We run long coastal and offshore surveys and want to replace crewed boats on the quieter stretches.
We need an uncrewed survey boat driven by a sail that also carries solar cells, with an electric propeller for calms and harbours.

1. Volume: 24 boats a year.
2. Payload: 150 kg of instruments, loaded from the deck. Our instrument frames bolt down with M10 screws on a 140 mm grid.
3. Speed and range: 5 knots under power, and five hours at full power without sun.
4. Missions: up to three months without a visit. Navigation, radio, satellite link and camera stay on throughout, about 70 W in all.
5. Charging: from the sun at sea, and within 24 hours from our 48 V, 25 A dock chargers.
6. Size: at most 6 m long, 1.5 m wide and 5 m high from the keel to the top of the sail. Draught at most 0.8 m at the deepest point.
7. Mass: at most 1,450 kg without payload.
8. Weather: a wind of 25 m/s square on the sail must break nothing. The boat must come upright again from a knockdown to 90 degrees.
9. Equipment we supply: a satellite terminal (380 mm across, 320 mm high, 4.5 kg, four M8 on a 300 mm circle) with an open view of the sky, a camera (3 kg, four M5 on a 216 mm circle), a VHF whip and a weather unit.
10. Stopping: a person in a boat alongside can stop the propeller, and so can we by radio. If all power is lost, one person on deck can turn the sail out of the wind.
11. Handling: crane lifting with payload aboard, mooring and towing.
12. Sealing: hatches and electronics enclosures to IP67, in salt water.

The designer's answer:

**What the wind and the sea ask**

The sail sets most of the loads. I take 3.18 by 0.86 m, or 2.7 m². At 25 m/s the wind presses with 0.38 kPa, so with a drag factor of 1.2 the sail takes about 1.3 kN. That acts about 2.5 m above the centre of the underwater body and heels the boat with 3.25 kN·m. A sail reaching the 5 m limit would take 1.5 kN on a longer arm and heel it with over 4 kN·m, so I stop at 4.5 m.

**A narrow hull with its weight low**

A hull at the full 1.5 m beam without ballast would be stiffer at small angles, since stiffness grows with the cube of beam. But nothing low down would bring it back from 90 degrees. I choose a ballasted monohull 4.58 m long and 1.30 m wide. Two sand-cast steel halves, about 540 kg together, are bolted to either side of a 20 mm fin by eight M16 screws. Phenolic sheets 2 mm thick and insulating sleeves keep steel and bolts off the aluminium. The ballast lies well aft to lift the low bow.

**Plates that only bend one way**

A doubly curved metal hull needs press dies nearly 5 m long, which 24 boats a year can't justify. A moulded composite hull would need inserts for every seat, rail and tray, and would hold in the heat of the electronics. I use nine plates of 4 mm 5052 aluminium: a bottom, bilge, topside and shoulder on each side, and a deck. Each is a chain of flats and cylindrical rolls, so it is laser cut flat. The tightest roll, 950 mm in the deck, bends the plate to 70,000 × 4 / (2 × 950) = 147 MPa. That is below yield, so clamps can pull a plate home on the frames. Three bulkheads and two frames, 5 mm thick, carry the plating.

**Holding a sail that turns without end**

A flat slab carries solar modules on both faces. Its spar is a 92 by 7 mm tube of 6061-T6, stressed to 2.07 kN·m / 36,900 mm³ = 56 MPa. Rails, hub and bush are bonded to it, because a weld would soften it.

Two bearing housings welded into the hull would go out of line as the seams shrink. Instead one unwelded sleeve holds both 80 mm taper roller bearings, about half a metre apart. The upper one takes about 6 kN, far below the roughly 200 kN that this size carries at rest. Foot, sleeve, shaft and seals are set up on the bench and lowered through the deck as one cartridge. The shaft is hollow 316 stainless, and a slip ring beneath it passes the sail's current, so the cable never winds up.

**Turning it, and leaving it alone**

With the wind's force at a quarter of the chord, the sail needs 1.3 kN × 0.215 m = 280 N·m. I design for 800 to leave margin. A geared motor with a brake would do, but a self-locking worm holds without current or brake. The bought slewing gearbox has a ratio of 73:1. At 33 per cent efficiency, a 20 N·m gearmotor gives 480 N·m continuously and 960 at peak, so it can turn the sail against the full 800 only for short spells. It turns the sail at 8 degrees a second.

The gearbox floats on the shaft, and a block in its forked arm takes the torque. For a dead boat, a hexagon shaft under a deck plug turns the worm: 18 turns make 90 degrees, with 33 N·m against the full 800, plus the drag of the idle gearmotor.

**Propeller and rudder**

A 3 kW motor drives a 300 mm propeller directly at 1,200 rpm and 24 N·m. At 50 per cent propeller efficiency and 5 knots (2.57 m/s) that is 580 N of thrust, 4 per cent of the boat's weight. A flange bearing takes it into a 12 mm floor. The pilot bores for bearing and motor are cut after welding, in line with the stern tube.

The rudder has 0.088 m². Hard over at 5 knots it takes about 360 N, or some 20 N·m about the stock with the force at mid-chord. I want 100 N·m for waves. A 1 kN self-locking actuator on a 120 mm tiller gives 120 amidships but only 93 at the worse end of its ±35 degrees. That misses my own margin and still covers the working load four times. To close the gap, the actuator must be changed for one of at least 1.1 kN. Both rudder seals sit above the waterline.

**Energy and wiring**

Four 48 V, 120 Ah batteries hold 23 kWh and suit the dock charger. Each puts 5.76 kWh into a case of 300 by 330 by 350 mm, or 35 litres. That is 166 Wh per litre, which LiFePO4 packs reach. One face of the sail gives up to 0.44 kW, the aft deck 0.35 and the foredeck 0.06.

Solar, battery and propulsion leads keep to port; most signal leads and those of the pumps and the sail and rudder drives keep to starboard. Both electronics boxes stand on rails welded to the hull, which carry their heat away. Three bilge pumps run by their own level switches. Their hoses rise to starboard and leave to port, so up to 90 degrees of heel one end stands high.

The stop button on the stern mast opens the propeller's contactor at once. The computer then feathers the sail and centres the rudder, and after 15 s a timer cuts those drives too. The radio stop cuts the propeller alone.

**Building and servicing it**

Tubes, floors and bulkheads are welded to the keel bar and the skeg plate, then the plates are pulled on in pairs and the deck closes the top. Ballast, propulsion and steering follow. The slewing gearbox goes in through the fore hatch, the cartridge through the deck, then batteries, boxes and the stern mast. The sail goes on last. Eight bolts release the cartridge's foot, and each battery lifts straight out through its hatch.

**Check against the brief**

- **Volume:** not shown. Nothing needs press dies, but the yard's hours for a boat every two weeks have to be worked out.
- **Payload:** met for 150 kg, which at mid-span bends the tray to 287 N·m / 7,450 mm³ = 39 MPa, against about 70 beside a weld. The 765 by 480 mm tray has 14 holes for M10 on the 140 mm grid, under a hatch opening 520 mm long. The sail drive overhangs the tray's aft 100 mm.
- **5 knots:** to be tested; the hull is then close to its wave-making limit, and its resistance must first be calculated and set against the 580 N of thrust.
- **Five hours:** not shown yet. Drawing 3.5 kW, with the last fifth kept for sail, rudder and pumps, the batteries last 4 × 120 × 48 × 0.8 / 3,500 = 5.3 hours. Four of 100 Ah would save some 40 kg but last only 4.4. The 3.5 kW has to be measured, as only 5 per cent is to spare; above 3.68 kW the boat needs larger batteries.
- **Three months:** to be tested. Equipment needs 1.7 kWh a day; the deck modules give about 1.6 in four hours of full sun, and the sail adds to that. The draw of steering, sail drive, relays and converters has yet to be counted.
- **Dock charging:** met, 480 Ah / 25 A = 19 hours.
- **Size:** met, at 5.2 m over the stern equipment, 1.30 m and 4.5 m. Draught is estimated at 0.68 m at the keel's heel, to be confirmed afloat.
- **Mass:** to be weighed; about 1,423 kg as drawn, which leaves 27 kg for the stiffeners named below.
- **Wind:** spar and shaft hold: 56 MPa against 240 for 6061-T6, and 2.09 kN·m / 23,100 mm³ = 90 MPa at the shaft's step under the sail, against 205 for 316. Fatigue at that step is still to be calculated. The boat should settle near 40 degrees of heel, where 3.25 × cos² 40° = 1.9 kN·m meets a similar righting moment. I estimate 1.6 kN·m of righting moment at 90 degrees. Both are to be tested.
- **Supplied equipment:** mountings met; open sky missed. With the sail athwart, it hides about 15 degrees of horizon ahead of the terminal, up to about 30 degrees high. The mast also hides part of the camera's forward view, so the camera needs a bracket clear of it. A question to the buyer: can the satellite link bear that gap, or is a stern mast about 2.1 m taller worth the stability it costs? It would raise some 18 kg by that much and add 15 kg of tube about 2.8 m above the centre of buoyancy. That takes (18 × 2.1 + 15 × 2.8) × 9.81 = 780 N·m, or half of what rights the boat at 90 degrees.
- **Stopping and hand feathering:** provided; to be tested.
- **Lifting, mooring, towing:** two stern lugs and three M20 threads for eyebolts. In a lift each eyebolt beside the sail takes about 6.7 kN; to be load tested.
- **IP67:** to be tested on hatches and boxes.

Two weak spots remain. The bow is low: I estimate 0.21 m of freeboard at the stem head with payload, and 0.09 m when the sail is pressed from astern. This is unsolved: pitching in a following sea has to be worked out before release, and the foredeck raised if the bow buries. A lighter payload is made up to 150 kg with trim weights bolted to its tray. And a wave slap of 20 kPa on the widest bottom panel, about 420 by 815 mm, gives 0.5 × 0.02 × (420 / 4)² = 110 MPa. That is above the yield of 5052 beside a weld, roughly 70 MPa, so the panel could dish, as could the tall topside panels ahead of the last bulkhead. They need a slamming test before long missions. Before that, a stiffener must be welded along the middle of each, and of every other bottom panel over 330 mm wide; the aftermost, at about 370 mm, would see 86 MPa. At half the width the widest sees 0.5 × 0.02 × (210 / 4)² = 28 MPa. The stiffeners' section, and the stress left in the topsides, have to be worked out. A stiffened plate could no longer be pulled home, so they are welded in once the plates are on the frames, and the battery and payload trays must go in after them.

The model below doesn't have these stiffeners, and it may not go to the yard like that. The stern mast waits for the buyer's answer.

design.py (build123d, millimetres) builds the pieces and their assembly, and ends with product, the parts list, where each made piece names the folder of its shop programs. Its other words: bodies: what moves as one, the first standing still; joins: how the copies of a body hold; joints: a tree, each at 0 in the pose drawn; loops: pins that close a linkage; couples: gears, screws, belts and cables; cables: drawn only; order: each copy with the way it comes from, and how far; show: about six seconds of the product at work; carries: the load of its use; yearly: how many are made in a year; spec: the ratings, loads, sizes and flows of such a product; drives: what moves each axis; tools: tool points with their payload; balances: it walks, flies, swims or balances; unit: two parts of one bought reducer or screw. Part 1 of 6:

FILE: design.py
"""Solar sail uncrewed surface vessel. x runs from the transom to the bow, y to port, z up from the keel's sole."""
import math
from bisect import bisect
from functools import cache

from build123d import *


UP = (Align.CENTER, Align.CENTER, Align.MIN)
DOWN = (Align.CENTER, Align.CENTER, Align.MAX)
CLEAR = {3: 3.4, 4: 4.5, 5: 5.5, 6: 6.6, 8: 9, 10: 11, 12: 13.5, 16: 17.5}  # clearance holes, ISO 273
PITCH = {3: 0.5, 4: 0.7, 5: 0.8, 6: 1, 8: 1.25, 10: 1.5, 12: 1.75, 16: 2, 20: 2.5}
TIGHT, CUP_PLAY, FINE_PITCH = 0.02, 0.03, 1.5  # interference of a pressed bearing cone, play of a cup that slides to set the bearings, thread of vents and sockets
SEAT_STOCK = 0.4  # left in a bore that is reamed after welding
KEYS = {6: (6, 3.5, 2.8), 8: (7, 4, 3.3), 20: (12, 7.5, 4.9)}  # DIN 6885, by width: height, depth in the shaft, depth in the hub

# ---------------------------------------------------------------- Hull lines
DECK_Z, SKIN, ROOT_GAP = 1100, 4, 0.15
BAR_T, BAR_INSIDE, BAR_OUTSIDE, STEM_INSIDE, FOREFOOT_R = 20, 12, 12, 40, 55
STEM_HEAD, STEM_HEAD_Z = 4435, 700
FOREDECK_FROM, FOREDECK_SLOPE, BOW_DECK_FROM, DECK_ROLL_R = 3010, 0.23, 3790, 950
BOW_DECK_Z = DECK_Z - FOREDECK_SLOPE * (BOW_DECK_FROM - FOREDECK_FROM)
# Outside of the port plates, each of which is cut flat and curves one way only: its tilt at the transom, then its corners from transom to stem
# A corner is x, y and z, and the skew from square and the radius of the roll that rounds it. Keel, chines, knuckle and deck edge lie where two plates meet
# The forebody is full below the waterline, to carry the payload and the sail's drive with the low bow clear
BOTTOM = (5, (0, 150, 568), (1580, 212, 217, -6, 6300), (2980, 199, 177, -30, 6900), (3820, 115, 187, -16, 4300), (4350, 21, 307))
BILGE = (29, (0, 406, 608), (1530, 555, 330, -46, 3800), (2560, 523, 297, -42, 4200), (2910, 506, 300, -21, 3300), (3840, 324, 255, 40, 2500), (4550, 9, 382))
TOPSIDE = (81, (0, 554, 829), (1230, 647, 711, -45, 10400), (2790, 620, 668, -14, 4500), (3450, 500, 613, -41, 2200), (4090, 344, 569, -37, 1500), (4500, 22, 544))
SHOULDER = (131, (0, 524, 1042), (1160, 575, 1024, 45, 23000), (2400, 568, 993, 34, 5800), (2890, 533, 1001, 1, 3100), (3890, 350, 883, -30, 2500), (4430, 14, 694))
DECK = (180, (0, 0, DECK_Z), (FOREDECK_FROM, 0, DECK_Z, 0, DECK_ROLL_R), (BOW_DECK_FROM, 0, BOW_DECK_Z, 0, DECK_ROLL_R), (STEM_HEAD, 0, STEM_HEAD_Z))
BOTTOM_SNUB = 2  # taken off the bottom plate's point

# ---------------------------------------------------------------- Framing
TRANSOM_T, BULKHEAD_T, FLOOR_T, SPOT_FACE = 5, 5, 12, 1
STERN_BULKHEAD_X, ENGINE_FRAME_X, MAST_BULKHEAD_X, MAST_FRAME_X, BOW_BULKHEAD_X = 905, 1720, 2535, 2990, 3760
ENGINE_WINDOWS = [(922, 960, 244), (540, 800, 320)]  # height of the middle, width, height
MAST_WINDOWS = [(731, 660, 536), (395, 340, 82)]  # the drive's seat lies on the upper one's sill
WINDOW_R, LIMBER_R, LIMBER_Y = 40, 20, 45
STRINGER_Z, STRINGER_W, STRINGER_T = 700, 50, 5
LANE_Y, LANE_Z, SIDE_Y = 245, 900, 440  # the looms run fore and aft here, power to port and signals to starboard; beside the batteries they keep outboard of the hatch
TRANSIT_D, TRANSIT_L, TRANSIT_LIP, HOSE_D, HOSE_PITCH, HOSE_Z, BREATHER_HOSE_D = 80, 18, 6, 24, 30, 1015, 12
STERN_WAYS = [(LANE_Y, LANE_Z), (-SIDE_Y, HOSE_Z), (-LANE_Y, LANE_Z), (0, LANE_Z)]  # power, hoses, signals, breather
MAST_WALL_WAYS = [(SIDE_Y, LANE_Z), (-SIDE_Y, HOSE_Z), (-SIDE_Y, LANE_Z)]
SWITCH_D, SWITCH_AT, CHARGE_D, CHARGE_AT, PANEL_PLAY = 22, (305, 930), 25, (370, 930), 0.3
SOCKET_D, SOCKETS = 16, [(y, z) for y in (-140, -180) for z in (880, 920, 960)]
VENT_D, VENT_AT, TRANSOM_VENT_AT, BOW_VENT_AT, BREATHER_AT, BREATHER_L = 12, (130, 1020), (-140, 1040), (0, 840), (-240, 990), 29
OUTLET_D, OUTLET_L, OUTLETS = 26.4, 55, [(y, 1030) for y in (235, 185, 135)]  # G3/4
LOOP_XS, LOOP_Y, LOOP_Z, LOOP_SHELF_W, LOOP_SHELF_T = (220, 180, 140), -250, 1055, 80, 6  # each hose's highest point, across the boat from its outlet
BATTERY_TRAY_Z, BATTERY_TRAY_W, BATTERY_TRAY_T = 295, 750, 10
PAYLOAD_Z, PAYLOAD_W, PAYLOAD_T, PAYLOAD_GRID = 345, 480, 10, 140
BOX_RAIL_Z, BOX_RAIL_W, BOX_RAIL_T, BOX_RAIL_DY = 760, 40, 15, 95

# ---------------------------------------------------------------- Keel
KEEL_HEEL_X, KEEL_TOE_X, FOREFOOT_X = 900, 3330, 3600
BALLAST_X, BALLAST_Z = 920, 82  # well aft, to lift the low bow
BALLAST_ROWS = [(0, 14, 22), (140, 66, 52), (360, 126, 73), (680, 165, 80), (1040, 175, 80), (1400, 170, 80), (1660, 148, 78), (1825, 104, 66), (1915, 56, 46), (1950, 24, 28)]  # along, width, half height
BALLAST_BOLT_X, BALLAST_BOLT_Z, BALLAST_GRIP, BALLAST_TAP = (460, 820, 1180, 1540), 34, 86, 36
BALLAST_POCKET_D, BALLAST_POCKET, BALLAST_SINK_D = 42, 105, 36
POCKET_FLOOR = 0.3 * (BALLAST_POCKET_D - BALLAST_SINK_D)
ISOLATOR_T, KEEL_SLEEVE_BORE, KEEL_SLEEVE_D, KEEL_HOLE_D = 2, 16.5, 20, 20.5  # sheets and sleeves keep steel and bolts off the aluminium
ANODE_X, ANODE_Z, ANODE_D, ANODE_T = 820, 175, 100, 20

# ---------------------------------------------------------------- Hatches and deck modules
HATCH_X, HATCH_PITCH, HATCH_L, HATCH_W, HATCH_R = 500, 815, 810, 850, 12
FORE_HATCH_X, FORE_HATCH_L, FORE_HATCH_AFT_W, FORE_HATCH_FORE_W = 3420, 600, 630, 560
COAMING_W, COAMING_T, LID_T, LID_SCREW_EDGE, DECK_LEDGE = 35, 12, 4, 13, 5
GROOVE_INSET, GROOVE_W, GROOVE_DEEP, GASKET_W, GASKET_T = 22, 10, 4, 9, 6  # inside the screws; the lid meets the coaming with the foam squeezed by a third
HATCH_SCREWS, FORE_HATCH_SCREWS = 5, 4  # to a side
LAMINATE_T, LAMINATE_MARGIN, CELL_GAP, CELL_T, CELL_CORNER = 3, 22, 4, 0.5, 9
JUNCTION_L, JUNCTION_W, JUNCTION_T, JUNCTION_AT, LID_SOCKET_X, LID_SOCKET_D, LID_SOCKET_L = 70, 50, 20, (200, 150), 20, 16, 20
BOW_COVER_X, BOW_COVER_D, BOW_COVER_T, BOW_PORT_D = 3930, 150, 2, 120

# ---------------------------------------------------------------- Hard points
# It is hoisted by the two stern lugs (1.6 kN each) and two eyebolts beside the sail (6.7 kN each), moored by the lugs, and towed by an eyebolt in the bow cover
EYE_THREAD, EYE_TAP, EYE_DRILL, EYE_BLOCK, EYE_BLOCK_H, EYE_Y, BOW_PAD_T = 20, 32, 40, 50, 60, 340, 12  # for eyebolts DIN 580 M20; at sea flush plugs shut the threads
LUG_Y, LUG_Z, LUG_T, LUG_H, LUG_REACH, LUG_ROOT, LUG_HOLE_D = 420, 1025, 12, 70, 45, 130, 26
BLANK_HEAD_T, BLANK_STUD = 2, 14

# ---------------------------------------------------------------- Sail
SAIL_X, SAIL_CHORD, SAIL_T, SAIL_FOOT_Z, SAIL_TOP_Z, SMALL_BAY = 2740, 860, 120, 1320, 4500, 410
RAIL_H, UPRIGHT_W, FRAME_WALL, SLOT_W, SLOT_DEEP, SEAM_W, SEAM_DEEP = 60, 30, 3, 8.6, 12, 4, 1
PORT_Y, PORT_BOSS_D, PORT_TAP, RAIL_WAY_D, RAIL_WAY_X = 52, 11, 20, 60, 200
MODULE_T, MODULE_PLAY, SMALL_MODULE_L = 8, 2, 630
SPAR_D, SPAR_WALL, SPAR_SOCKET, SPAR_WAY_D, SPAR_WAY_Z, SPAR_GLUE = 92, 7, 15, 12, 1520, 0.4  # drawn tube; hub, bush and rails are cut to its measured size, with room for epoxy
SPAR_BUSH_BORE, SPAR_BUSH_FLANGE_T, SPAR_BUSH_LEAD, SPAR_DRAIN_D = 71, 3, 3, 6
RAIL_SCREW_SPAN, RAIL_SCREW_TAP, RAIL_SCREW_WAY_D, COMBINER_X, COMBINER_H, RETURN_X = (124, 50), 21, 22, 290, 30, 20
HUB_D, HUB_Z, HUB_SCREW_Z, HUB_SCREW_R, HUB_SCREW_TURN, HUB_SINK_D = 165, 1228, 1268, 81.5, 45, 26.9
HUB_THREAD_R = 60  # the hub screws' threads run inward from here
RAIL_L = SAIL_CHORD - 2 * UPRIGHT_W
LARGE_BAY = (SAIL_TOP_Z - SAIL_FOOT_Z - 4 * RAIL_H - SMALL_BAY) / 2
RAIL_ZS = [SAIL_FOOT_Z + RAIL_H * (k + 0.5) + below for k, below in enumerate((0, SMALL_BAY, SMALL_BAY + LARGE_BAY, SMALL_BAY + 2 * LARGE_BAY))]
BAY_ZS = [(a + b) / 2 for a, b in zip(RAIL_ZS, RAIL_ZS[1:])]
SOCKET_Z = SAIL_FOOT_Z - SPAR_SOCKET
SPAR_Z = SOCKET_Z + SPAR_BUSH_FLANGE_T
SPAR_L = SAIL_TOP_Z - 4 - SPAR_Z
SPAR_BORE = SPAR_D - 2 * SPAR_WALL

# ---------------------------------------------------------------- Deck foot
FOOT_D, FOOT_H, FOOT_FLANGE_D, FOOT_FLANGE_T, FOOT_PCD, FOOT_BOLTS = 170, 123, 290, 16, 250, 8
FOOT_GUSSET_W, FOOT_GUSSET_H, FOOT_GUSSET_T = 45, 40, 8
FOOT_GASKET_T, LIMITER_D, LIMITER_T, BONDED_T, FOOT_HOLE_D = 4, 24, 2.5, 1.5, 12.5  # the bolts clamp through washers that lie in the foam
FOOT_Z = DECK_Z + LIMITER_T
NIPPLE_Z, NIPPLE_TURN, NIPPLE_TAP, GREASE_WAY_D = 98, 225, 8, 3
FOOT_CUP_SEAT, FOOT_LAND, MAST_SEAL_D, MAST_SEAL_W, MAST_HOLE_D, DOUBLER_T = 94, 12, 100, 10, 156, 20

# ---------------------------------------------------------------- Mast cartridge
# Foot, sleeve, shaft, both bearings and their seals are built and set on the bench, and lift out through the deck as one
MAST_BEARING = (80, 125, 29, 29, 22)  # 32016: bore, outside, width, cone, cup
SLEEVE_D, SLEEVE_STOCK_D, SLEEVE_BORE, SLEEVE_Z, SLEEVE_NOSE, SLEEVE_SEAT_L, SLEEVE_PLAY = 150, 152, 120, 690, 45, 30, 0.06
SLEEVE_PCD, SLEEVE_SCREWS, SLEEVE_TAP, CUP_SHOULDER_D = 138, 8, 16, 112
FOOT_SPOT_D, FOOT_SPOT, SCREW_SEAL_T, WEEP_D, WEEP_PCD = 12, 8, 1, 3, 107  # a bonded seal lies under each of the foot's screws; the cap drains to the bilge
CAP_T, CAP_SPIGOT, CAP_SHIM_T = 16, 3.5, 0.5  # the shim is chosen on fitting: it sets the bearings' end play
STEP_T, STEP_FORE, STEP_LAP, STEP_WAY_D, STEP_WAY_AT = 10, 130, 30, 180, (-35, 290)
STEP_BUSH_D, STEP_BUSH_L, STEP_BUSH_FLANGE_D, STEP_BUSH_FLANGE_T, STEP_CHOCK, STEP_PLAY = 170, 20, 200, 5, 3, 0.2  # the bush is chocked in epoxy where the sleeve puts it
SHAFT_D, SHAFT_BORE, SHAFT_Z, SHAFT_TOP_Z, SEAL_LAND_D, SEAL_LEAD, SAIL_KEY = 90, 50, 558, 1440, 79.9, 3, (20, 70)
PINTLE_PLAY, SPIGOT_PLAY = 0.15, 0.5  # the spar's bush fits closely, with room to swell; the hub stands clear of the shaft
PLUG_L, PLUG_HEAD_D, PLUG_HEAD_H, PLUG_PLAY, PLUG_THREAD, PLUG_TAP = 200, 64, 12, 0.3, 16, 14
O_RING, O_RING_AT, O_GROOVE_D, O_GROOVE_W = (47, 3), -190, 47.2, 4  # squeezed by a fifth, below the hub screws' holes
O_SEAT_D, O_RELIEF_D = 52, 54  # the ring passes those holes without touching
SLEEVE_L = FOOT_Z + FOOT_CUP_SEAT - SLEEVE_Z
STEP_Z = STRINGER_Z + STRINGER_T

# ---------------------------------------------------------------- Sail drive
# A sealed slewing drive floats on the shaft's lower end: its arm lies on the seat, and a block in the arm's fork takes the torque
SEAT_Z, SEAT_T, SEAT_Y, SEAT_HOLE_D = 478, 15, (-190, 230), 110
ARM_T, ARM_REACH, ARM_NOSE, ARM_AFT, ARM_Y, SEAT_NOSE = 12, 290, 50, 90, (-165, 100), 60
BLOCK_L, BLOCK_W, BLOCK_H, BLOCK_LIP, BLOCK_PLAY, BLOCK_SPAN, FORK_R = 70, 40, 20, 10, 0.1, 36, 10  # at the drive's peak 3.3 kN on 70 x 12, or 4 MPa
SLEW_D, SLEW_H, SLEW_BORE, SLEW_RING_D, SLEW_RING_T, SLEW_PILOT, SLEW_RATIO = 256, 85, 98, 230, 15, 160, 73  # seven-inch size
SLEW_BASE_PCD, SLEW_RING_PCD, SLEW_SCREWS, SLEW_TAP, SLEW_FLOOR = 120, 200, 8, 22, 20
WORM_D, WORM_Y, WORM_UP, WORM_TUBE_D, WORM_ENDS, WORM_FLANGE_T = 50, 133, 45, 76, (-110, 125), 12
GEARMOTOR_D, GEARMOTOR_L, GEARMOTOR_SQ, GEARMOTOR_FLANGE_T, GEARMOTOR_PCD, GEARMOTOR_PILOT_L = 80, 230, 90, 10, 100, 4
OUTPUT_D, OUTPUT_L, OUTPUT_KEY = 20, 40, (6, 25)
DRIVE_BORE, DRIVE_PLAY, DRIVE_HUB_L, DRIVE_SPIGOT, DRIVE_FLANGE_T, DRIVE_BOSS_D, DRIVE_BOSS_L = 75, 0.04, 84, 4, 18, 110, 47
ENCODER_BORE, ENCODER_D, ENCODER_W, ENCODER_COLLAR_D, READER_W, READER_H, READER_SCREWS = 100, 132, 12, 120, 16, 17, [(-16, -75), (16, -75)]
SLIP_D, SLIP_L, SLIP_FLANGE_D, SLIP_FLANGE_T, SLIP_PCD, SLIP_SPIGOT, SLIP_TAP, SLIP_RIB_R, SLIP_RIB_W, SLIP_PLAY = 45, 88, 68, 4, 60, 6, 8, 31, 8, 1
# Hand drive: from a plug in the deck, 18 turns of a 17 mm wrench turn the sail by 90 degrees; it takes 33 N m against the greatest load
MITRE, MITRE_SCREW_SPAN, MITRE_SINK, MITRE_TAP, MESH_PLAY, WORM_JOURNAL_D, HAND_HEX, HEX_PLAY, HEX_DEEP = 60, 46, 5.5, 12.5, 0.05, 20, 17, 0.1, 15
HAND_SOCKET_D, HAND_SOCKET_L, HAND_THREAD, HAND_TAP, WRENCH_DEEP, HAND_BUSH_D, HAND_BUSH_PLAY, HAND_WAY_D = 50, 55, 30, 14, 30, 25, 0.4, 26
HAND_AT = (WORM_ENDS[0] - MITRE / 2, WORM_Y)
SENSOR_POSTS, SENSOR_POST_L, SENSOR_PLATE_L, SENSOR_PLATE_T = [(-45, -150), (45, -150)], 120, 116, 6
SLEW_Z = SEAT_Z + ARM_T
WORM_Z, DRIVE_HUB_Z, SENSOR_Z = SLEW_Z + WORM_UP, SLEW_Z + SLEW_H - DRIVE_SPIGOT, SLEW_Z + SENSOR_POST_L + SENSOR_PLATE_T

# ---------------------------------------------------------------- Propulsion; lengths run up the shaft from the propeller's middle
PROP_X, PROP_Z, SHAFT_RAKE, PROP_D, PROP_PITCH, PROP_HUB_D, PROP_HUB_L = 540, 245, 8, 300, 220, 56, 60
PROP_SHAFT_D, PROP_SHAFT_ENDS, PROP_THREAD, PROP_KEY, COUPLING_KEY = 25, (-60, 910), 16, (6, 40), (8, 25)  # propeller end: taper 1:10
STERN_TUBE_D, STERN_TUBE_BORE, STERN_TUBE_ENDS, CUTLESS_D, CUTLESS_L = 50, 38, (50, 730), 40, 100
INLET_D, INLET_AT, FLUTES, FLUTE_D, BARB_D, BARB_R, BARB_AT = 10, 120, 6, 4, 9, 55, 77  # water enters ahead of the bearing, and air leaves by the seal's barb
FACE_SEAL_AT, FACE_SEAL_L, CUFF_D, CUFF_CLAMP_W, SEAL_ROTOR_D, SEAL_ROTOR_L = 705, 85, 62, 9, 56, 25
THRUST_AT, MOTOR_AT, THRUST_FLOOR_H, MOTOR_FLOOR_H, PILOT_PLAY, DRIVER_WAY_D = 861, 960, 80, 100, 0.04, 12
FLANGE_UNIT_D, FLANGE_UNIT_PCD, FLANGE_UNIT_T, FLANGE_UNIT_L, UNIT_PILOT_D, UNIT_PILOT_L = 115, 90, 7, 21, 70, 6  # UCFC205
INSERT_AT, INSERT_D, INSERT_W, INSERT_RIM, INSERT_L, INSERT_SHORT, UNIT_HUB_D = 10, 52, 17, 33.7, 34.1, 14.3, 68
GRUB_TURNS, GRUB_L, GRUB_FROM_END, DIMPLE_D = (30, 150), 8, 5, 6.5  # the insert's grub screws stand in dimples, which carry the thrust
COUPLING_AT, COUPLING_D, COUPLING_L, COUPLING_SCREW_AT, SLIP_BORE = 880, 65, 70, 17, PROP_SHAFT_D + 0.03
MOTOR_D, MOTOR_L, MOTOR_FACE_D, MOTOR_PCD, MOTOR_PILOT_D, MOTOR_PILOT_L, MOTOR_TAP = 190, 150, 160, 130, 110, 3.5, 18  # face IEC B14 C160
THRUST_FLOOR_AT, MOTOR_FLOOR_AT = THRUST_AT - SPOT_FACE, MOTOR_AT + SPOT_FACE - FLOOR_T

# ---------------------------------------------------------------- Steering
RUDDER_X, RUDDER_CHORD, RUDDER_TIP_CHORD, RUDDER_SPAN, RUDDER_T, RUDDER_DRAFT, RUDDER_BALANCE = 250, 260, 215, 370, 52, 2, 0.25
RUDDER_TUBE_D, RUDDER_TUBE_BORE, RUDDER_TUBE_Z, RUDDER_TUBE_L = 60, 44, 478, 395
STOCK_D, STOCK_PLAY, STOCK_BURY, STOCK_HEAD_D, STOCK_PINS, STOCK_PIN_D, TILLER_KEY = 35, 0.05, 260, 28, (60, 190), 10, (8, 36)
BUSH_D, BUSH_BORE, BUSH_L, BUSH_FLANGE_T = 47, 35.15, 40, 5
GLAND_D, GLAND_H, GLAND_FLOOR, RUDDER_SEAL_D, RUDDER_SEAL_W = 64, 25, 7, 47, 7  # the seals lie 140 above the waterline without the payload, 165 with it
TILLER_ARM, TILLER_T, TILLER_HUB_D, TILLER_W, TILLER_STOP, TILLER_STOP_R, STOP_POST_L = 120, 40, 56, 30, 38, 80, 90
STEERING_SHELF_Z, STEERING_SHELF_T, STEERING_SHELF_Y, SHELF_CUT_AT = 845, 10, (-110, 200), (250, 20)  # its forward corner is cut away over the pump
ACTUATOR_MID, ACTUATOR_EYE, ACTUATOR_PIN_D, ACTUATOR_ROD_D, ACTUATOR_TUBE_L, POST_D, PIN_SINK, PIN_TAP, SHOULDER_L = 355, 20, 10, 18, 250, 30, 9.5, 27, 30
TILLER_Z = RUDDER_TUBE_Z + RUDDER_TUBE_L + GLAND_H
BLADE_TOP_Z = RUDDER_TUBE_Z - BUSH_FLANGE_T - 0.5
POST_Z = STEERING_SHELF_Z - STEERING_SHELF_T
POST_L = TILLER_Z + TILLER_T - POST_Z

# ---------------------------------------------------------------- Stern mast
STERN_MAST_X, STERN_MAST_D, STERN_MAST_WALL, SHELF_Z, SHELF_T = -95, 100, 3, 2424, 6
PEDESTAL_D, PEDESTAL_WALL, PEDESTAL_Z, PEDESTAL_TOP_Z, RIB_W, RIB_T, RIBS = 114, 4, 850, 1255, 28, 6, 6
MAST_FLANGE_D, MAST_FLANGE_T, MAST_PCD = 190, 12, 150
BRACKET_Z, BRACKET_H, BRACKET_W, BRACKET_REACH, BRACKET_T, BRACKET_PAD_T = 860, 220, 210, 170, 5, 2
BACKING_Y, BACKING_W, BACKING_T, BACKING_TAP, BRACKET_ROWS = 82, 40, 30, 17, (-65, 0, 65)
BRACKET_BOLTS = [(y, z) for y in (-BACKING_Y, BACKING_Y) for z in BRACKET_ROWS]
SHELF_AFT, SHELF_W, SHELF_SHOULDER, SHELF_NOSE, GUSSET_L, GUSSET_H = 525, 380, 90, 58, 150, 120
DOME_AFT, DOME_D, DOME_H, DOME_BASE_H, DOME_PCD, SHELF_WAY_D = 325, 380, 320, 28, 300, 24
CAMERA_D, CAMERA_H, CAMERA_FLANGE_D, CAMERA_PCD = 165, 255, 240, 216
WHIP_L, WHIP_D, WHIP_BASE_D, WHIP_BASE_L, STUD_L = 735, 20, 34, 95, 16
WEATHER_Z, WEATHER_H, WEATHER_W, WEATHER_STICK_D, WEATHER_STICK_L, PAD_W, PAD_T, PAD_SCREW, PAD_WAY_D = 2225, 180, 64, 34, 295, 40, 10, 104, 16
BLANK_Z, BLANK_HOLE_D = 2100, 20
STOP_Z, STOP_TURN, STOP_BOX, STOP_BOX_H, STOP_SCREW, STOP_HEAD_D, STOP_RISE = 1700, 135, 68, 53, 46, 40, 39  # on the port quarter, a metre above the sea
LEAD_WAY_D, MAST_LEAD_D, PEDESTAL_WAY_D, PEDESTAL_WAY_Z = 12, 5, 32, 920  # the plugs pass the pedestal's way one at a time
MAST_LEADS = [(12, -20), (-12, -10), (0, 0), (-22, 10), (22, 15), (-5, 22)]  # of stick antenna, dome, whip, camera, weather unit and stop button
STERN_MAST_Z = PEDESTAL_TOP_Z + 2 * MAST_FLANGE_T
RIB_L = PEDESTAL_TOP_Z - BRACKET_Z - BRACKET_H

# ---------------------------------------------------------------- Electrics
BATTERY_L, BATTERY_W, BATTERY_H, BATTERY_GAP, TERMINAL_AT, TERMINAL_H, REMOTE_AT = 300, 330, 350, 16, (105, 110), 18, (-60, 110)
STRAP_W, STRAP_T, TIE_ROD_Y, GRID_RIM, GRID_T, GRID_PLAY, LINER_T = 40, 25, 362, 15, 12, 6, 4
BOX_L, BOX_W, BOX_H, BOX_WALL, BOX_LID_T, BOX_FOOT, BOX_FLOOR = 620, 270, 200, 4, 8, 14, 10
MOUNTING_PLATE_L, MOUNTING_PLATE_W, MOUNTING_PLATE_T, MOUNTING_SCREWS = 570, 250, 8, (550, 230)
# Units on the mounting plates: x, y, length, width, height; an ear stands out at each end
POWER_UNITS = {"Main fuse": (215, 85, 80, 34, 35), "Shunt": (215, 35, 80, 34, 30), "Drive contactor": (105, 70, 66, 60, 55), "Propulsion controller": (165, -58, 170, 110, 50),
               "Breaker block": (0, 70, 70, 70, 50), "Drive breakers": (0, 13, 60, 30, 50), "Converter 24 V": (-118, 70, 90, 80, 40), "Converter 12 V": (-228, 55, 70, 40, 35),
               "Second converter": (-228, 98, 70, 40, 35), "Fuse block": (-228, 13, 70, 30, 30), "Precharger": (105, 18, 60, 30, 30), "Trim contactor": (-110, 11, 50, 30, 45)}
TRACKER, TRACKER_XS, TRACKER_Y = (70, 100, 40), (10, -100, -210), -58
CONTROL_UNITS = {"Sail driver": (200, 62, 110, 80, 40), "Inertial compass": (200, -60, 60, 60, 30), "Mission computer": (20, -60, 160, 110, 50),
                 "Radio": (-185, -60, 130, 100, 45), "Rudder driver": (-195, 62, 90, 70, 35), "Stop receiver": (200, -4, 70, 36, 30), "Stop timer": (-195, 8, 90, 30, 40)}
UNIT_EAR, UNIT_EAR_T, UNIT_PLUG_H = 7, 4, 8
BOARD_L, BOARD_W, BOARD_T, BOARD_AT, BOARD_HOLES, STANDOFF_H = 160, 100, 2, (0, 62), (150, 90), 10
BOARD_PLUGS = {"stern pump": (-58, -41), "mid pump": (-35, -41), "fore pump": (-12, -41), "coil": (17, -41), "precharge": (40, -41), "trim": (58, -41),
               "supply": (-58, 40), "can": (-30, 41), "computer": (-10, 41), "remote": (36, 41), "stop": (58, 41)}
PEG_D, PEGS = 3, [(-6.2, -3), (6.2, -3)]  # of the supply's socket, Molex Mega-Fit
PUMP_D, PUMP_H, PUMP_EARS, PUMP_FOOT_T, PUMP_OUTLET, PUMP_LEAD = 70, 90, 96, 6, (-8, 18), (14, 16)
STERN_PUMP_AT, MID_PUMP_AT, FORE_PUMP_Y = (-70, 427), (60, 232), -145  # beside the backbone, in the low part of each compartment
# The mid and fore pumps hang on sticks: two screws just under the hatch, and each is drawn straight out with its stick
STICK_L, STICK_T, STICK_W, STICK_BLADE_W, STICK_BLADE, STICK_END, STICK_SCREW_SPAN, STICK_PLAY = 800, 6, 70, 140, (30, 160), 20, 44, 0.5
STICK_LUG_L, STICK_LUG_H, STICK_LUG_TAP, FORE_STICK_X = 45, 40, 14, -236
LOOP_L, LOOP_D, LOOP_AXIS, LOOP_FOOT_T, LOOP_SCREWS = 110, 28, 18, 4, [(20, -12), (20, 12)]
BOX_X = HATCH_X + HATCH_PITCH
BATTERY_X = 2078  # aft in their hatch, which leaves a well for the pump
PLATE_TOP = BOX_FLOOR + MOUNTING_PLATE_T


# ================================================================ Patterns and outlines
def ring_of(diameter, count, start=0.0):
    return [(diameter / 2 * math.cos(a), diameter / 2 * math.sin(a)) for a in (math.radians(start + 360 * k / count) for k in range(count))]


def corners(length, width):
    return [(i * length / 2, j * width / 2) for i in (-1, 1) for j in (-1, 1)]


def radial(z, angle, radius):
    """A place on a round piece's side, with its z pointing outward."""
    return Pos(0, 0, z) * Rot(0, 0, angle) * Pos(radius, 0, 0) * Rot(0, 90, 0)


def turned(points):
    """Half section of a round piece, from (diameter, height) corners."""
    return Plane.XZ * Face(Wire.make_polygon([(d / 2, z, 0) for d, z in points]))


def outline(*runs):
    """A flat face: a run of two points or one is straight, a longer run is a fair curve, and straights join the runs."""
    runs = [[Vector(*p) for p in run] for run in runs]
    edges = []
    for run, after in zip(runs, runs[1:] + runs[:1]):
        if len(run) > 1:
            edges.append(Edge.make_spline(run) if len(run) > 2 else Edge.make_line(*run))
        if (after[0] - run[-1]).length > 1e-6:
            edges.append(Edge.make_line(run[-1], after[0]))
    face = Face(Wire(edges))
    return face if face.normal_at().Z > 0 else -face


def polygon(points):
    return outline(*[[p] for p in points])


def steps(a, b, count):
    return [a + (b - a) * k / count for k in range(count + 1)]


def solve(error, low, high):
    rising = error(high) > error(low)
    for _ in range(40):
        middle = (low + high) / 2
        low, high = (low, middle) if (error(middle) > 0) == rising else (middle, high)
    return middle


@cache
def bends_of(rows):
    """Second derivatives of a batten laid through each column of the rows."""
    xs, columns = [r[0] for r in rows], []
    for column in list(zip(*rows))[1:]:
        m = [0.0] * len(xs)
        for _ in range(60):
            for i in range(1, len(xs) - 1):
                a, b = xs[i] - xs[i - 1], xs[i + 1] - xs[i]
                m[i] = (6 * ((column[i + 1] - column[i]) / b - (column[i] - column[i - 1]) / a) - a * m[i - 1] - b * m[i + 1]) / (2 * (a + b))
        columns.append((column, m))
    return xs, columns


def faired(rows, x):
    """The row at x, read off the battens; they run on straight past the ends."""
    xs, columns = bends_of(tuple(rows))
    i = min(max(bisect(xs, x) - 1, 0), len(xs) - 2)
    h = xs[i + 1] - xs[i]
    t = (x - xs[i]) / h
    cube = lambda u: min(max(u, 0), 1) ** 3 + 3 * max(u - 1, 0) - u
    return [(1 - t) * c[i] + t * c[i + 1] + h * h / 6 * (cube(1 - t) * m[i] + cube(t) * m[i + 1]) for c, m in columns]


# ================================================================ The hull's surfaces
# A surface is a function: for a point it gives how far outside that lies, and the outward normal there
SEAM_Y, STRAKES = BAR_T / 2 + ROOT_GAP, (BOTTOM, BILGE, TOPSIDE, SHOULDER)


@cache
def rolls(plate):
    """Each roll of a plate: the plane in which it starts (y along the roll, z inboard), its angle and its outside radius."""
    tilt, *rows = plate
    points = [Vector(row[:3]) for row in rows]
    ways = [(b - a).normalized() for a, b in zip(points, points[1:])]
    line, found = Vector(0, 1, 0).rotate(Axis.X, tilt), []
    for corner, before, after, (*_, skew, radius) in zip(points[1:], ways, ways[1:], rows[1:]):
        inward = before.cross(line).normalized()
        line = inward.cross(before) * math.cos(math.radians(skew)) + before * math.sin(math.radians(skew))
        onward, angle = line.cross(inward), math.radians(inward.get_angle(after.cross(line)))
        found.append((Plane(corner - onward * radius * math.tan(angle / 2), onward, inward), angle, radius))
    return found


def plating(plate, depth=0.0, reach=(0, 0, 0)):
    """The surface that lies depth inside a plate's outside; with reach, the one from which a square edge that long clears it."""
    def surface(point):
        for start, angle, radius in rolls(plate):
            along, inward = ((point - start.origin).dot(way) for way in (start.x_dir, start.z_dir))
            turn = min(max(math.atan2(along, radius - inward), 0), angle)
            if turn < angle:
                break
        out = start.x_dir * math.sin(turn) - start.z_dir * math.cos(turn)
        return along * math.sin(turn) + (radius - inward) * math.cos(turn) - radius + depth + max(out.dot(Vector(reach)), 0), out

    return surface


def flat(origin, normal):
    origin, normal = Vector(origin), Vector(normal).normalized()
    return lambda point: ((point - origin).dot(normal), normal)


def station(x):
    return flat((x, 0, 0), (1, 0, 0))


def buttock(y):
    return flat((0, y, 0), (0, 1, 0))


def to_starboard(surface):
    def mirrored(point):
        distance, out = surface(Vector(point.X, -point.Y, point.Z))
        return distance, Vector(out.X, -out.Y, out.Z)

    return mirrored


def meet(*surfaces):
    """The point that three surfaces share."""
    point, step = Vector(SAIL_X, 0, STRINGER_Z), Vector(1, 0, 0)
    while step.length > 1e-6:
        (a, u), (b, v), (c, w) = (surface(point) for surface in surfaces)
        step = (v.cross(w) * a + w.cross(u) * b + u.cross(v) * c) / u.dot(v.cross(w))
        point -= step
    return point


def seam_end(low, high):
    """Where the seam between two plates runs into the keel bar."""
    return meet(plating(low, SKIN), plating(high, SKIN), buttock(SEAM_Y))


def deck_height(x):
    return meet(plating(DECK), station(x), buttock(0)).Z


def keel_height(x):
    return meet(plating(BOTTOM, SKIN), station(x), buttock(SEAM_Y)).Z


def half_breadth(x):
    """Of the topsides at the stringer, less the root gap."""
    return meet(plating(TOPSIDE, SKIN + ROOT_GAP, (0, 0, STRINGER_T)), station(x), flat((0, 0, STRINGER_Z), (0, 0, 1))).Y


def girth(plane, faces, top):
    """Where a plane cuts these surfaces, from the keel bar up to the surface top: a run of (across, up) in that plane for each."""
    cut, borders, runs = flat(plane.origin, plane.z_dir), [buttock(SEAM_Y), *faces, top], []
    for below, face, above in zip(borders, faces, borders[2:]):
        a, b = meet(face, cut, below), meet(face, cut, above)
        runs.append([tuple(plane.to_local_coords(meet(face, cut, flat(a + (b - a) * v, b - a))))[:2] for v in steps(0, 1, 10)])
    return runs


def across(x):
    return Plane.YZ.offset(x)


def flipped(points):
    return [(-a, b) for a, b in reversed(points)]


def both_sides(runs):
    return outline(*runs, *[flipped(run) for run in reversed(runs)])


# ================================================================ Places
SHAFT_WAY = Vector(math.cos(math.radians(SHAFT_RAKE)), 0, math.sin(math.radians(SHAFT_RAKE)))
SHAFT_PLANE = Plane((PROP_X, 0, PROP_Z), x_dir=(0, 1, 0), z_dir=SHAFT_WAY)
FLIP = Rot(180, 0, 0)


def on_shaft(along, right=0.0, up=0.0):
    return SHAFT_PLANE.location * Pos(right, up, along)


def beside_shaft(along, up):
    """(x, z) of a point on the centre plane."""
    point = on_shaft(along, 0, up).position
    return point.X, point.Z


def on_deck(x):
    slope = (deck_height(x + 1) - deck_height(x - 1)) / 2
    return Pos(x, 0, deck_height(x)) * Rot(0, -math.degrees(math.atan(slope)), 0)


def on_mast(z, x=0.0, y=0.0):
    return Pos(SAIL_X + x, y, z)


def on_stern_mast(z, x=0.0, y=0.0):
    return Pos(STERN_MAST_X + x, y, z)


def on_wall(x, y=0.0, z=0.0):
    return across(x).location * Pos(y, z, 0)


def in_box(side, x=0.0, y=0.0, z=0.0):
    return Pos(BOX_X + x, side * LANE_Y + y, BOX_RAIL_Z + z)


HATCHES = [on_deck(HATCH_X + k * HATCH_PITCH) for k in range(3)]
FORE_HATCH = on_deck(FORE_HATCH_X)
CENTRE_PLANE = Plane.XZ.offset(-BAR_T / 2).location


# ================================================================ Plating
# Laser-cut plates, rolled and pulled onto the frames. Their square edges meet at the inside corners, and the open V takes the weld, which is dressed round; the beads aren't drawn
def lengths(plate, end):
    """The planes that part a plate's flats and rolls, from the transom to the plane end."""
    planes = [station(SKIN * max(rolls(plate)[0][0].z_dir.X, 0))]
    for start, angle, radius in rolls(plate):
        planes += [flat(start.origin + start.z_dir * radius, start.x_dir * math.cos(turn) + start.z_dir * math.sin(turn)) for turn in (0, angle)]
    return list(zip(planes, [*planes[1:], end]))


def plate_edges(plate, below, above, aft, fore):
    """The four long edges of one flat or roll, round its section; each stands half the root gap back from its seam."""
    inner, rows = plating(plate, SKIN), []
    count = 4 + round((meet(inner, above, fore) - meet(inner, above, aft)).length / 30)
    for v in steps(0, 1, count):
        ruling = lambda point: [a * (1 - v) + b * v for a, b in zip(aft(point), fore(point))]
        low, high = meet(inner, below, ruling), meet(inner, above, ruling)
        back, out = (high - low).normalized() * ROOT_GAP / 2, inner(low)[1] * SKIN
        rows.append([low + back, high - back, high - back + out, low + back + out])
    return [Edge.make_spline(list(points), parameters=steps(0, 1, count)) for points in zip(*rows)]


def rolled_plate(plate, below, above, end):
    """A plate between the surfaces below and above: flats and rolls in turn, with square edges."""
    runs, faces = [plate_edges(plate, below, above, *length) for length in lengths(plate, end)], []
    for k, edges in enumerate(runs):
        for j, (a, b) in enumerate(zip(edges, edges[1:] + edges[:1])):
            curved = k % 2 or j % 2
            faces.append(Face.make_surface_from_curves(a, b) if curved else Face(Wire([a, Edge.make_line(a @ 1, b @ 1), b, Edge.make_line(b @ 0, a @ 0)])))
    return Solid(Shell(faces + [Face(Wire.make_polygon([edge @ t for edge in runs[-t]])) for t in (0, 1)])).fix()


@cache
def strake(below, plate, above):
    """A plate between two others, from the transom to the keel bar at the stem."""
    blank = rolled_plate(plate, plating(below, SKIN), plating(above, SKIN), flat((0, SEAM_Y, 0), (0, -1, 0)))
    with BuildPart() as part:
        add(blank)
    return part.part


def tube_notch(tube, diameter):
    """What a tube along the plane's z needs cut out of the port bottom, square to the plate."""
    def on_plate(spot, depth):
        return meet(plating(BOTTOM, depth), flat(spot, tube.x_dir), flat(spot, tube.y_dir))

    middle = on_plate(tube.origin + Vector(0, diameter / 4, 0), SKIN / 2)
    plane = Plane(middle, z_dir=plating(BOTTOM)(middle)[1])
    side = tube.z_dir.cross(plane.z_dir).normalized() * (diameter + ROOT_GAP) / 2
    halves = [[on_plate(tube.origin + side.rotate(Axis((0, 0, 0), tube.z_dir), angle), depth) for angle in steps(start, start + 180, 24)] for start, depth in ((0, 0), (180, SKIN))]
    return plane * outline(*[[tuple(plane.to_local_coords(point))[:2] for point in half] for half in halves])


@cache
def make_port_bottom():
    blank = rolled_plate(BOTTOM, buttock(SEAM_Y - ROOT_GAP / 2), plating(BILGE, SKIN), station(seam_end(BOTTOM, BILGE).X - BOTTOM_SNUB))
    notches = [tube_notch(SHAFT_PLANE, STERN_TUBE_D), tube_notch(Plane((RUDDER_X, 0, 0)), RUDDER_TUBE_D)]
    with BuildPart() as bottom:
        add(blank)
        for notch in notches:
            extrude(notch, amount=3 * SKIN, both=True, mode=Mode.SUBTRACT)
    return bottom.part


def make_port_bilge():
    return strake(BOTTOM, BILGE, TOPSIDE)


def make_port_shell():
    """The topside, from the upper chine to the knuckle."""
    return strake(BILGE, TOPSIDE, SHOULDER)


def make_port_shoulder():
    return strake(TOPSIDE, SHOULDER, DECK)


def make_starboard_bottom():
    return mirror(make_port_bottom(), Plane.XZ)


def make_starboard_bilge():
    return mirror(make_port_bilge(), Plane.XZ)


def make_starboard_shell():
    return mirror(make_port_shell(), Plane.XZ)


def make_starboard_shoulder():
    return mirror(make_port_shoulder(), Plane.XZ)


def hatch_outline(inset, fore=False):
    """Corners of a hatch, so far inside its rim."""
    if not fore:
        return [(i * (HATCH_L / 2 - inset), j * (HATCH_W / 2 - inset)) for i, j in ((-1, -1), (1, -1), (1, 1), (-1, 1))]
    half = lambda x: (FORE_HATCH_AFT_W + FORE_HATCH_FORE_W) / 4 + x * (FORE_HATCH_FORE_W - FORE_HATCH_AFT_W) / (2 * FORE_HATCH_L) - inset
    end = FORE_HATCH_L / 2 - inset
    return [(i * end, j * half(i * end)) for i, j in ((-1, -1), (1, -1), (1, 1), (-1, 1))]


def hatch_face(inset, fore=False, radius=HATCH_R):
    face = polygon(hatch_outline(inset, fore))
    return face.fillet_2d(radius, face.vertices())


def seal_band(width, fore=False):
    """A band along the middle of a coaming's groove."""
    middle = GROOVE_INSET + GROOVE_W / 2
    outer, inner = (hatch_face(middle - k * width / 2, fore, HATCH_R + (GROOVE_W + k * width) / 2) for k in (1, -1))
    return Face(outer.outer_wire(), [inner.outer_wire()])


def hatch_screws(fore=False):
    points, count = hatch_outline(LID_SCREW_EDGE, fore), FORE_HATCH_SCREWS if fore else HATCH_SCREWS
    return [(a[0] + (b[0] - a[0]) * k / count, a[1] + (b[1] - a[1]) * k / count) for a, b in zip(points, points[1:] + points[:1]) for k in range(count)]


EYE_SPOTS = [(MAST_BULKHEAD_X + BULKHEAD_T + EYE_BLOCK / 2 - SAIL_X, k * EYE_Y) for k in (-1, 1)]  # from the sail's axis
PLUG_HOLES = [*[(spot, EYE_THREAD + 1) for spot in EYE_SPOTS], (HAND_AT, HAND_THREAD + 1)]


def make_deck():
    """One plate with two rolls across it, trimmed to the shoulders."""
    shoulder = plating(SHOULDER, SKIN)
    blank = rolled_plate(DECK, shoulder, to_starboard(shoulder), station(seam_end(SHOULDER, DECK).X))
    openings = [place * hatch_face(COAMING_W + DECK_LEDGE) for place in HATCHES] + [FORE_HATCH * hatch_face(COAMING_W + DECK_LEDGE, True)]
    with BuildPart() as deck:
        add(blank)
        for opening in openings:
            extrude(opening, amount=3 * SKIN, both=True, mode=Mode.SUBTRACT)
        with Locations(on_mast(DECK_Z)):
            Cylinder(MAST_HOLE_D / 2, 6 * SKIN, mode=Mode.SUBTRACT)
            with Locations(*foot_bolts()):
                Cylinder(CLEAR[12] / 2, 6 * SKIN, mode=Mode.SUBTRACT)
            for spot, diameter in PLUG_HOLES:
                with Locations(spot):
                    Cylinder(diameter / 2, 6 * SKIN, mode=Mode.SUBTRACT)
        with Locations(on_deck(BOW_COVER_X)):
            Cylinder(BOW_PORT_D / 2, 6 * SKIN, mode=Mode.SUBTRACT)
    return deck.part


def foot_bolts():
    return ring_of(FOOT_PCD, FOOT_BOLTS, 180 / FOOT_BOLTS)


def make_transom():
    face = both_sides(girth(across(0), [plating(plate) for plate in STRAKES], plating(DECK)))
    with BuildPart() as transom:
        extrude(face, amount=TRANSOM_T)
        with Locations(TRANSOM_VENT_AT, BREATHER_AT):
            Hole(VENT_D / 2)
        with Locations(*OUTLETS):
            Hole(OUTLET_D / 2 + PANEL_PLAY)
        for size, spots in ((SWITCH_D, [SWITCH_AT]), (CHARGE_D, [CHARGE_AT]), (SOCKET_D, SOCKETS)):
            with Locations(*spots):
                Hole((size + PANEL_PLAY) / 2)
        with Locations((0, BRACKET_Z + BRACKET_H / 2)), Locations(*BRACKET_BOLTS):
            Hole(CLEAR[10] / 2)
        with Locations((-LUG_Y, LUG_Z), (LUG_Y, LUG_Z)):
            Box(LUG_T + 2 * ROOT_GAP, LUG_H + 2 * ROOT_GAP, TRANSOM_T, align=UP, mode=Mode.SUBTRACT)
    return transom.part


def make_stern_lug():
    """Its ear passes through the transom, and its root is welded along under the deck. Drawn in x and z from the ear's root."""
    top = DECK_Z - SKIN - LUG_Z
    root = polygon([(0, -LUG_H / 2), (LUG_ROOT / 4, -LUG_H / 2), (LUG_ROOT, top - 15), (LUG_ROOT, top), (0, top)])
    with BuildPart() as lug:
        with BuildSketch():
            add(root)
            Rectangle(LUG_REACH, LUG_H, align=(Align.MAX, Align.CENTER))
            with Locations((-LUG_REACH, 0)):
                Circle(LUG_H / 2)
                Circle(LUG_HOLE_D / 2, mode=Mode.SUBTRACT)
        extrude(amount=LUG_T)
    return lug.part

def make_eye_block():
    """Welded all round to the deck and the mast bulkhead; its thread is blind."""
    hole = tapped_hole(EYE_THREAD, EYE_TAP, EYE_DRILL)
    with BuildPart() as block:
        Box(EYE_BLOCK, EYE_BLOCK, EYE_BLOCK_H, align=DOWN)
        add(hole, mode=Mode.SUBTRACT)
    return block.part


# ================================================================ Keel and framing
def keel_run(start, end, lift, count=12):
    return [(x, keel_height(x) + lift) for x in steps(start, end, count)]


KEEL_BOLTS = [(x, k * BALLAST_BOLT_Z) for x in BALLAST_BOLT_X for k in (-1, 1)]


def make_keel_bar():
    """Skeg, fin, backbone and stem in one, drawn in x and z."""
    under = -STERN_TUBE_D / 2 - ROOT_GAP
    heel, notch = beside_shaft(STERN_TUBE_ENDS[0] + 25, under), beside_shaft(FACE_SEAL_AT - 10, under)
    tip, foot, knuckle, head = (seam_end(low, high) for low, high in zip(STRAKES, (*STRAKES[1:], DECK)))
    lead = Vector(BAR_OUTSIDE * (knuckle - foot).length / (knuckle - foot).Z, 0, 0)
    toe = meet(plating(BOTTOM, SKIN - BAR_OUTSIDE), flat(foot + lead, (knuckle - foot).cross(Vector(0, 1, 0))), buttock(SEAM_Y))
    forefoot = [meet(plating(BOTTOM, SKIN - BAR_OUTSIDE), station(x), buttock(SEAM_Y)) for x in steps(FOREFOOT_X, tip.X, 10)]
    deck_end = flat(head + Vector(ROOT_GAP, 0, 0), Vector(DECK[-1]) - Vector(DECK[-2][:3]))
    ledge = [meet(plating(DECK, depth), end, buttock(0)) for depth, end in ((0, deck_end), (SKIN + ROOT_GAP, deck_end), (SKIN + ROOT_GAP, station(knuckle.X - STEM_INSIDE - BAR_OUTSIDE)))]
    stem = [toe, knuckle + lead, Vector(DECK[-1]), *ledge, foot - Vector(STEM_INSIDE, 0, 0)]
    face = outline([notch, heel], [(heel[0] + 40, heel[1] - 70)], [(KEEL_HEEL_X, 0), (KEEL_TOE_X, 0)], [(p.X, p.Z) for p in forefoot], *[[(p.X, p.Z)] for p in stem],
                   keel_run(tip.X, notch[0] + 6, BAR_INSIDE, 48))
    face = face.fillet_2d(FOREFOOT_R, face.vertices().sort_by(Axis.X)[-1:])
    with BuildPart() as bar:
        extrude(face, amount=BAR_T)
        with Locations((BALLAST_X, BALLAST_Z)), Locations(*KEEL_BOLTS):
            Hole(KEEL_HOLE_D / 2)
        with Locations((ANODE_X, ANODE_Z)):
            Hole(CLEAR[16] / 2)
    return bar.part


def make_skeg_plate():
    over, start = STERN_TUBE_D / 2 + ROOT_GAP, RUDDER_X + RUDDER_TUBE_D / 2 + ROOT_GAP
    tip = solve(lambda u: keel_height(beside_shaft(u, over)[0]) + BAR_INSIDE - 4 - beside_shaft(u, over)[1], 200, 900)
    heel, point = beside_shaft(STERN_TUBE_ENDS[0] + 25, over), beside_shaft(tip, over)
    face = outline(keel_run(start, point[0], BAR_INSIDE), [point, heel], keel_run(heel[0] + 40, start, -BAR_OUTSIDE, 6))
    with BuildPart() as skeg:
        extrude(face, amount=BAR_T)
    return skeg.part


def make_horn_plate():
    end = RUDDER_X - RUDDER_TUBE_D / 2 - ROOT_GAP
    face = outline(keel_run(0, end, BAR_INSIDE, 4), keel_run(end, 0, -BAR_OUTSIDE, 4))
    with BuildPart() as horn:
        extrude(face, amount=BAR_T)
    return horn.part


def limber_holes(side):
    """Middles of the notches beside the backbone, through which bilge water runs to a pump."""
    (y0, z0), (y1, z1) = next(pair for pair in zip(side, side[1:]) if pair[1][0] > LIMBER_Y)
    return [(k * LIMBER_Y, z0 + (z1 - z0) * (LIMBER_Y - y0) / (y1 - y0)) for k in (-1, 1)]


def bulkhead(x, windows=(), transits=(), vent=None, pump=None):
    """Cut to the plating at the narrower of its two faces, with notches for the backbone and the stringers."""
    faces = (x, x + BULKHEAD_T)
    *strakes, deck = (plating(plate, SKIN + ROOT_GAP, (BULKHEAD_T, 0, 0)) for plate in (*STRAKES, DECK))
    side = girth(across(x), strakes, deck)
    notch = max(keel_height(f) for f in faces) + BAR_INSIDE + ROOT_GAP
    face = both_sides([[(SEAM_Y, notch)], *side])
    inner = min(half_breadth(f) for f in faces) - STRINGER_W - 1.5
    with BuildPart() as plate:
        extrude(face, amount=BULKHEAD_T)
        with BuildSketch():
            with Locations(*[(k * (inner + STRINGER_W), STRINGER_Z + STRINGER_T / 2) for k in (-1, 1)]):
                Rectangle(2 * STRINGER_W, STRINGER_T + 2 * ROOT_GAP)
            for z, width, height in windows:
                with Locations((0, z)):
                    RectangleRounded(width, height, WINDOW_R)
            if windows:
                with Locations(*limber_holes(side[0])):
                    Circle(LIMBER_R)
            if transits:
                with Locations(*transits):
                    Circle(TRANSIT_D / 2)
            if vent:
                with Locations(vent):
                    Circle(VENT_D / 2)
            if pump:
                with Locations(*pump_screws(pump)):
                    Circle(4 / 2)
        extrude(amount=BULKHEAD_T, mode=Mode.SUBTRACT)
    return plate.part


def pump_screws(at):
    return [(at[0] + k * PUMP_EARS / 2, at[1]) for k in (-1, 1)]


def make_stern_bulkhead():
    return bulkhead(STERN_BULKHEAD_X, transits=STERN_WAYS, vent=VENT_AT, pump=STERN_PUMP_AT)


def make_engine_frame():
    return bulkhead(ENGINE_FRAME_X, ENGINE_WINDOWS)


def make_mast_bulkhead():
    return bulkhead(MAST_BULKHEAD_X, transits=MAST_WALL_WAYS, vent=VENT_AT)


def make_mast_frame():
    return bulkhead(MAST_FRAME_X, MAST_WINDOWS)


def make_bow_bulkhead():
    return bulkhead(BOW_BULKHEAD_X, vent=BOW_VENT_AT)


@cache
def make_stringer():
    edge = [(x, half_breadth(x)) for x in steps(0, BOW_BULKHEAD_X + 40, 100)]
    face = outline(edge, [(x, y - STRINGER_W) for x, y in reversed(edge)])
    with BuildPart() as stringer:
        extrude(face, amount=STRINGER_T)
    return stringer.part


def floor_face(along, height):
    """A floor square to the propeller shaft. It ends on the upper chine, from which its corners are sniped at 45 degrees."""
    *strakes, topside = (plating(plate, SKIN + ROOT_GAP, SHAFT_WAY * FLOOR_T) for plate in (BOTTOM, BILGE, TOPSIDE))
    side = girth(SHAFT_PLANE.offset(along), strakes, topside)
    chine_y, chine_z = side[-1][-1]
    face = both_sides([[(SEAM_Y, side[0][0][1] + BAR_INSIDE + 0.5)], *side, [(chine_y - (height - chine_z), height)]])
    with BuildSketch() as floor:
        add(face)
        with Locations(*limber_holes(side[0])):
            Circle(LIMBER_R, mode=Mode.SUBTRACT)
    return floor.sketch


THRUST_BOLTS, MOTOR_SCREWS = ring_of(FLANGE_UNIT_PCD, 4, 45), ring_of(MOTOR_PCD, 4, 45)
THRUST_SPOT_D, MOTOR_SPOT_D = FLANGE_UNIT_D + 1, MOTOR_FACE_D + 4


def make_thrust_floor():
    """Its pilot bore and spot face, like the motor floor's, are cut after welding, in line with the stern tube."""
    face = floor_face(THRUST_FLOOR_AT, THRUST_FLOOR_H)
    with BuildPart() as floor:
        extrude(face, amount=FLOOR_T)
        with Locations(FLIP):
            CounterBoreHole(UNIT_PILOT_D / 2, THRUST_SPOT_D / 2, SPOT_FACE)
        with Locations(*THRUST_BOLTS):
            Hole(10 / 2)
        with Locations(*MOTOR_SCREWS):
            Hole(DRIVER_WAY_D / 2)
    return floor.part


def make_motor_floor():
    face = floor_face(MOTOR_FLOOR_AT, MOTOR_FLOOR_H)
    with BuildPart() as floor:
        extrude(face, amount=FLOOR_T)
        with Locations((0, 0, FLOOR_T)):
            CounterBoreHole(MOTOR_PILOT_D / 2, MOTOR_SPOT_D / 2, SPOT_FACE)
        with Locations(*MOTOR_SCREWS):
            Hole(CLEAR[8] / 2)
    return floor.part


def between(aft, fore):
    """Middle and length of what is let in between two bulkheads."""
    return (aft + BULKHEAD_T + fore) / 2, fore - aft - BULKHEAD_T - 2 * ROOT_GAP


BATTERY_SPOTS, GRID_WINDOW = corners(BATTERY_L + BATTERY_GAP, BATTERY_W + BATTERY_GAP), (BATTERY_L + GRID_PLAY, BATTERY_W + GRID_PLAY, 15)
TIE_RODS = corners(BATTERY_L + BATTERY_GAP, 2 * TIE_ROD_Y)
BOX_FEET = corners(BOX_L + 2 * BOX_FOOT, 2 * BOX_RAIL_DY)


PUMP_AXIS = PUMP_FOOT_T + PUMP_D / 2 - 2
# The back of each stick, from between its two screws: y is up, and z points toward the pump
STICKS = [on_wall(MAST_BULKHEAD_X - STICK_LUG_L, MID_PUMP_AT[0], MID_PUMP_AT[1] + STICK_L) * Rot(0, 180, 0), FORE_HATCH * on_wall(FORE_STICK_X, FORE_PUMP_Y, -SKIN - STICK_LUG_H / 2)]


def pump_well(stick, top, thickness, middle):
    """The opening in a tray through which a pump is let down, with two notches that hold its stick's blade; x counts from middle."""
    plane = Plane(stick)
    up, out = plane.y_dir, plane.z_dir

    def span(*depths):
        points = [plane.origin + out * depth for depth in depths]
        xs = [p.X + (z - p.Z) * up.X / up.Z - middle for p in points for z in (top, top - thickness)]
        return (min(xs) + max(xs)) / 2, max(xs) - min(xs)

    with BuildSketch() as well:
        for depth, width in ((STICK_T + STICK_PLAY, STICK_BLADE_W + 4 * STICK_PLAY), (STICK_T + PUMP_AXIS + PUMP_D / 2 + 4, PUMP_EARS + 22)):
            x, length = span(-STICK_PLAY, depth)
            with Locations((x, plane.origin.Y)):
                Rectangle(length, width)
    return well.sketch


def make_battery_tray():
    middle, length = between(ENGINE_FRAME_X, MAST_BULKHEAD_X)
    well = pump_well(STICKS[0], BATTERY_TRAY_Z, BATTERY_TRAY_T, BATTERY_X)
    with BuildPart() as tray:
        with Locations((middle - BATTERY_X, 0)):
            Box(length, BATTERY_TRAY_W, BATTERY_TRAY_T, align=UP)
        with BuildSketch():
            with Locations(*BATTERY_SPOTS):
                RectangleRounded(BATTERY_L - 90, BATTERY_W - 90, WINDOW_R)
            add(well)
        extrude(amount=BATTERY_TRAY_T, mode=Mode.SUBTRACT)
        with Locations(*TIE_RODS):
            Hole(8 / 2)
    return tray.part


def make_battery_grid():
    """Welded on the tray; each battery stands in one of its windows."""
    with BuildPart() as grid:
        with BuildSketch():
            RectangleRounded(2 * BATTERY_L + BATTERY_GAP + 2 * GRID_RIM, 2 * BATTERY_W + BATTERY_GAP + 2 * GRID_RIM, 12)
            with Locations(*BATTERY_SPOTS):
                RectangleRounded(*GRID_WINDOW, mode=Mode.SUBTRACT)
        extrude(amount=GRID_T)
    return grid.part


PAYLOAD_HOLES = [(i * PAYLOAD_GRID, j * PAYLOAD_GRID) for i in range(-2, 3) for j in (-1, 0, 1)][1:]  # the pump's well takes the first one's place


def make_payload_tray():
    middle, length = between(MAST_FRAME_X, BOW_BULKHEAD_X)
    well = pump_well(STICKS[1], PAYLOAD_Z, PAYLOAD_T, middle)
    with BuildPart() as tray:
        Box(length, PAYLOAD_W, PAYLOAD_T, align=UP)
        extrude(well, amount=PAYLOAD_T, mode=Mode.SUBTRACT)
        with Locations(*PAYLOAD_HOLES):
            Hole(CLEAR[10] / 2)
    return tray.part


STICK_SCREWS, STICK_PUMP_SCREWS = [(k * STICK_SCREW_SPAN / 2, 0) for k in (-1, 1)], pump_screws((0, -STICK_L))


def make_pump_stick():
    """The blade's tapered foot finds the tray's notches; a finger hole lifts it."""
    side = [(PUMP_EARS / 2 + 7, -STICK_L - STICK_END), *[(STICK_BLADE_W / 2, up - STICK_L) for up in STICK_BLADE], (STICK_W / 2, STICK_BLADE[1] + STICK_W - STICK_L), (STICK_W / 2, STICK_END - 2)]
    face = polygon(side + flipped(side))
    face = face.fillet_2d(5, face.vertices())
    with BuildPart() as stick:
        extrude(face, amount=STICK_T)
        for spots, size in ((STICK_SCREWS, CLEAR[6]), (STICK_PUMP_SCREWS, 4), ([(0, -STICK_W)], 30)):
            with Locations(*spots):
                Hole(size / 2)
    return stick.part


def make_stick_lug():
    """Brings a stick's head out under its hatch."""
    hole = tapped_hole(6, STICK_LUG_TAP, STICK_LUG_TAP + 4)
    with BuildPart() as lug:
        Box(STICK_W, STICK_LUG_H, STICK_LUG_L, align=DOWN)
        with Locations(*STICK_SCREWS):
            add(hole, mode=Mode.SUBTRACT)
    return lug.part
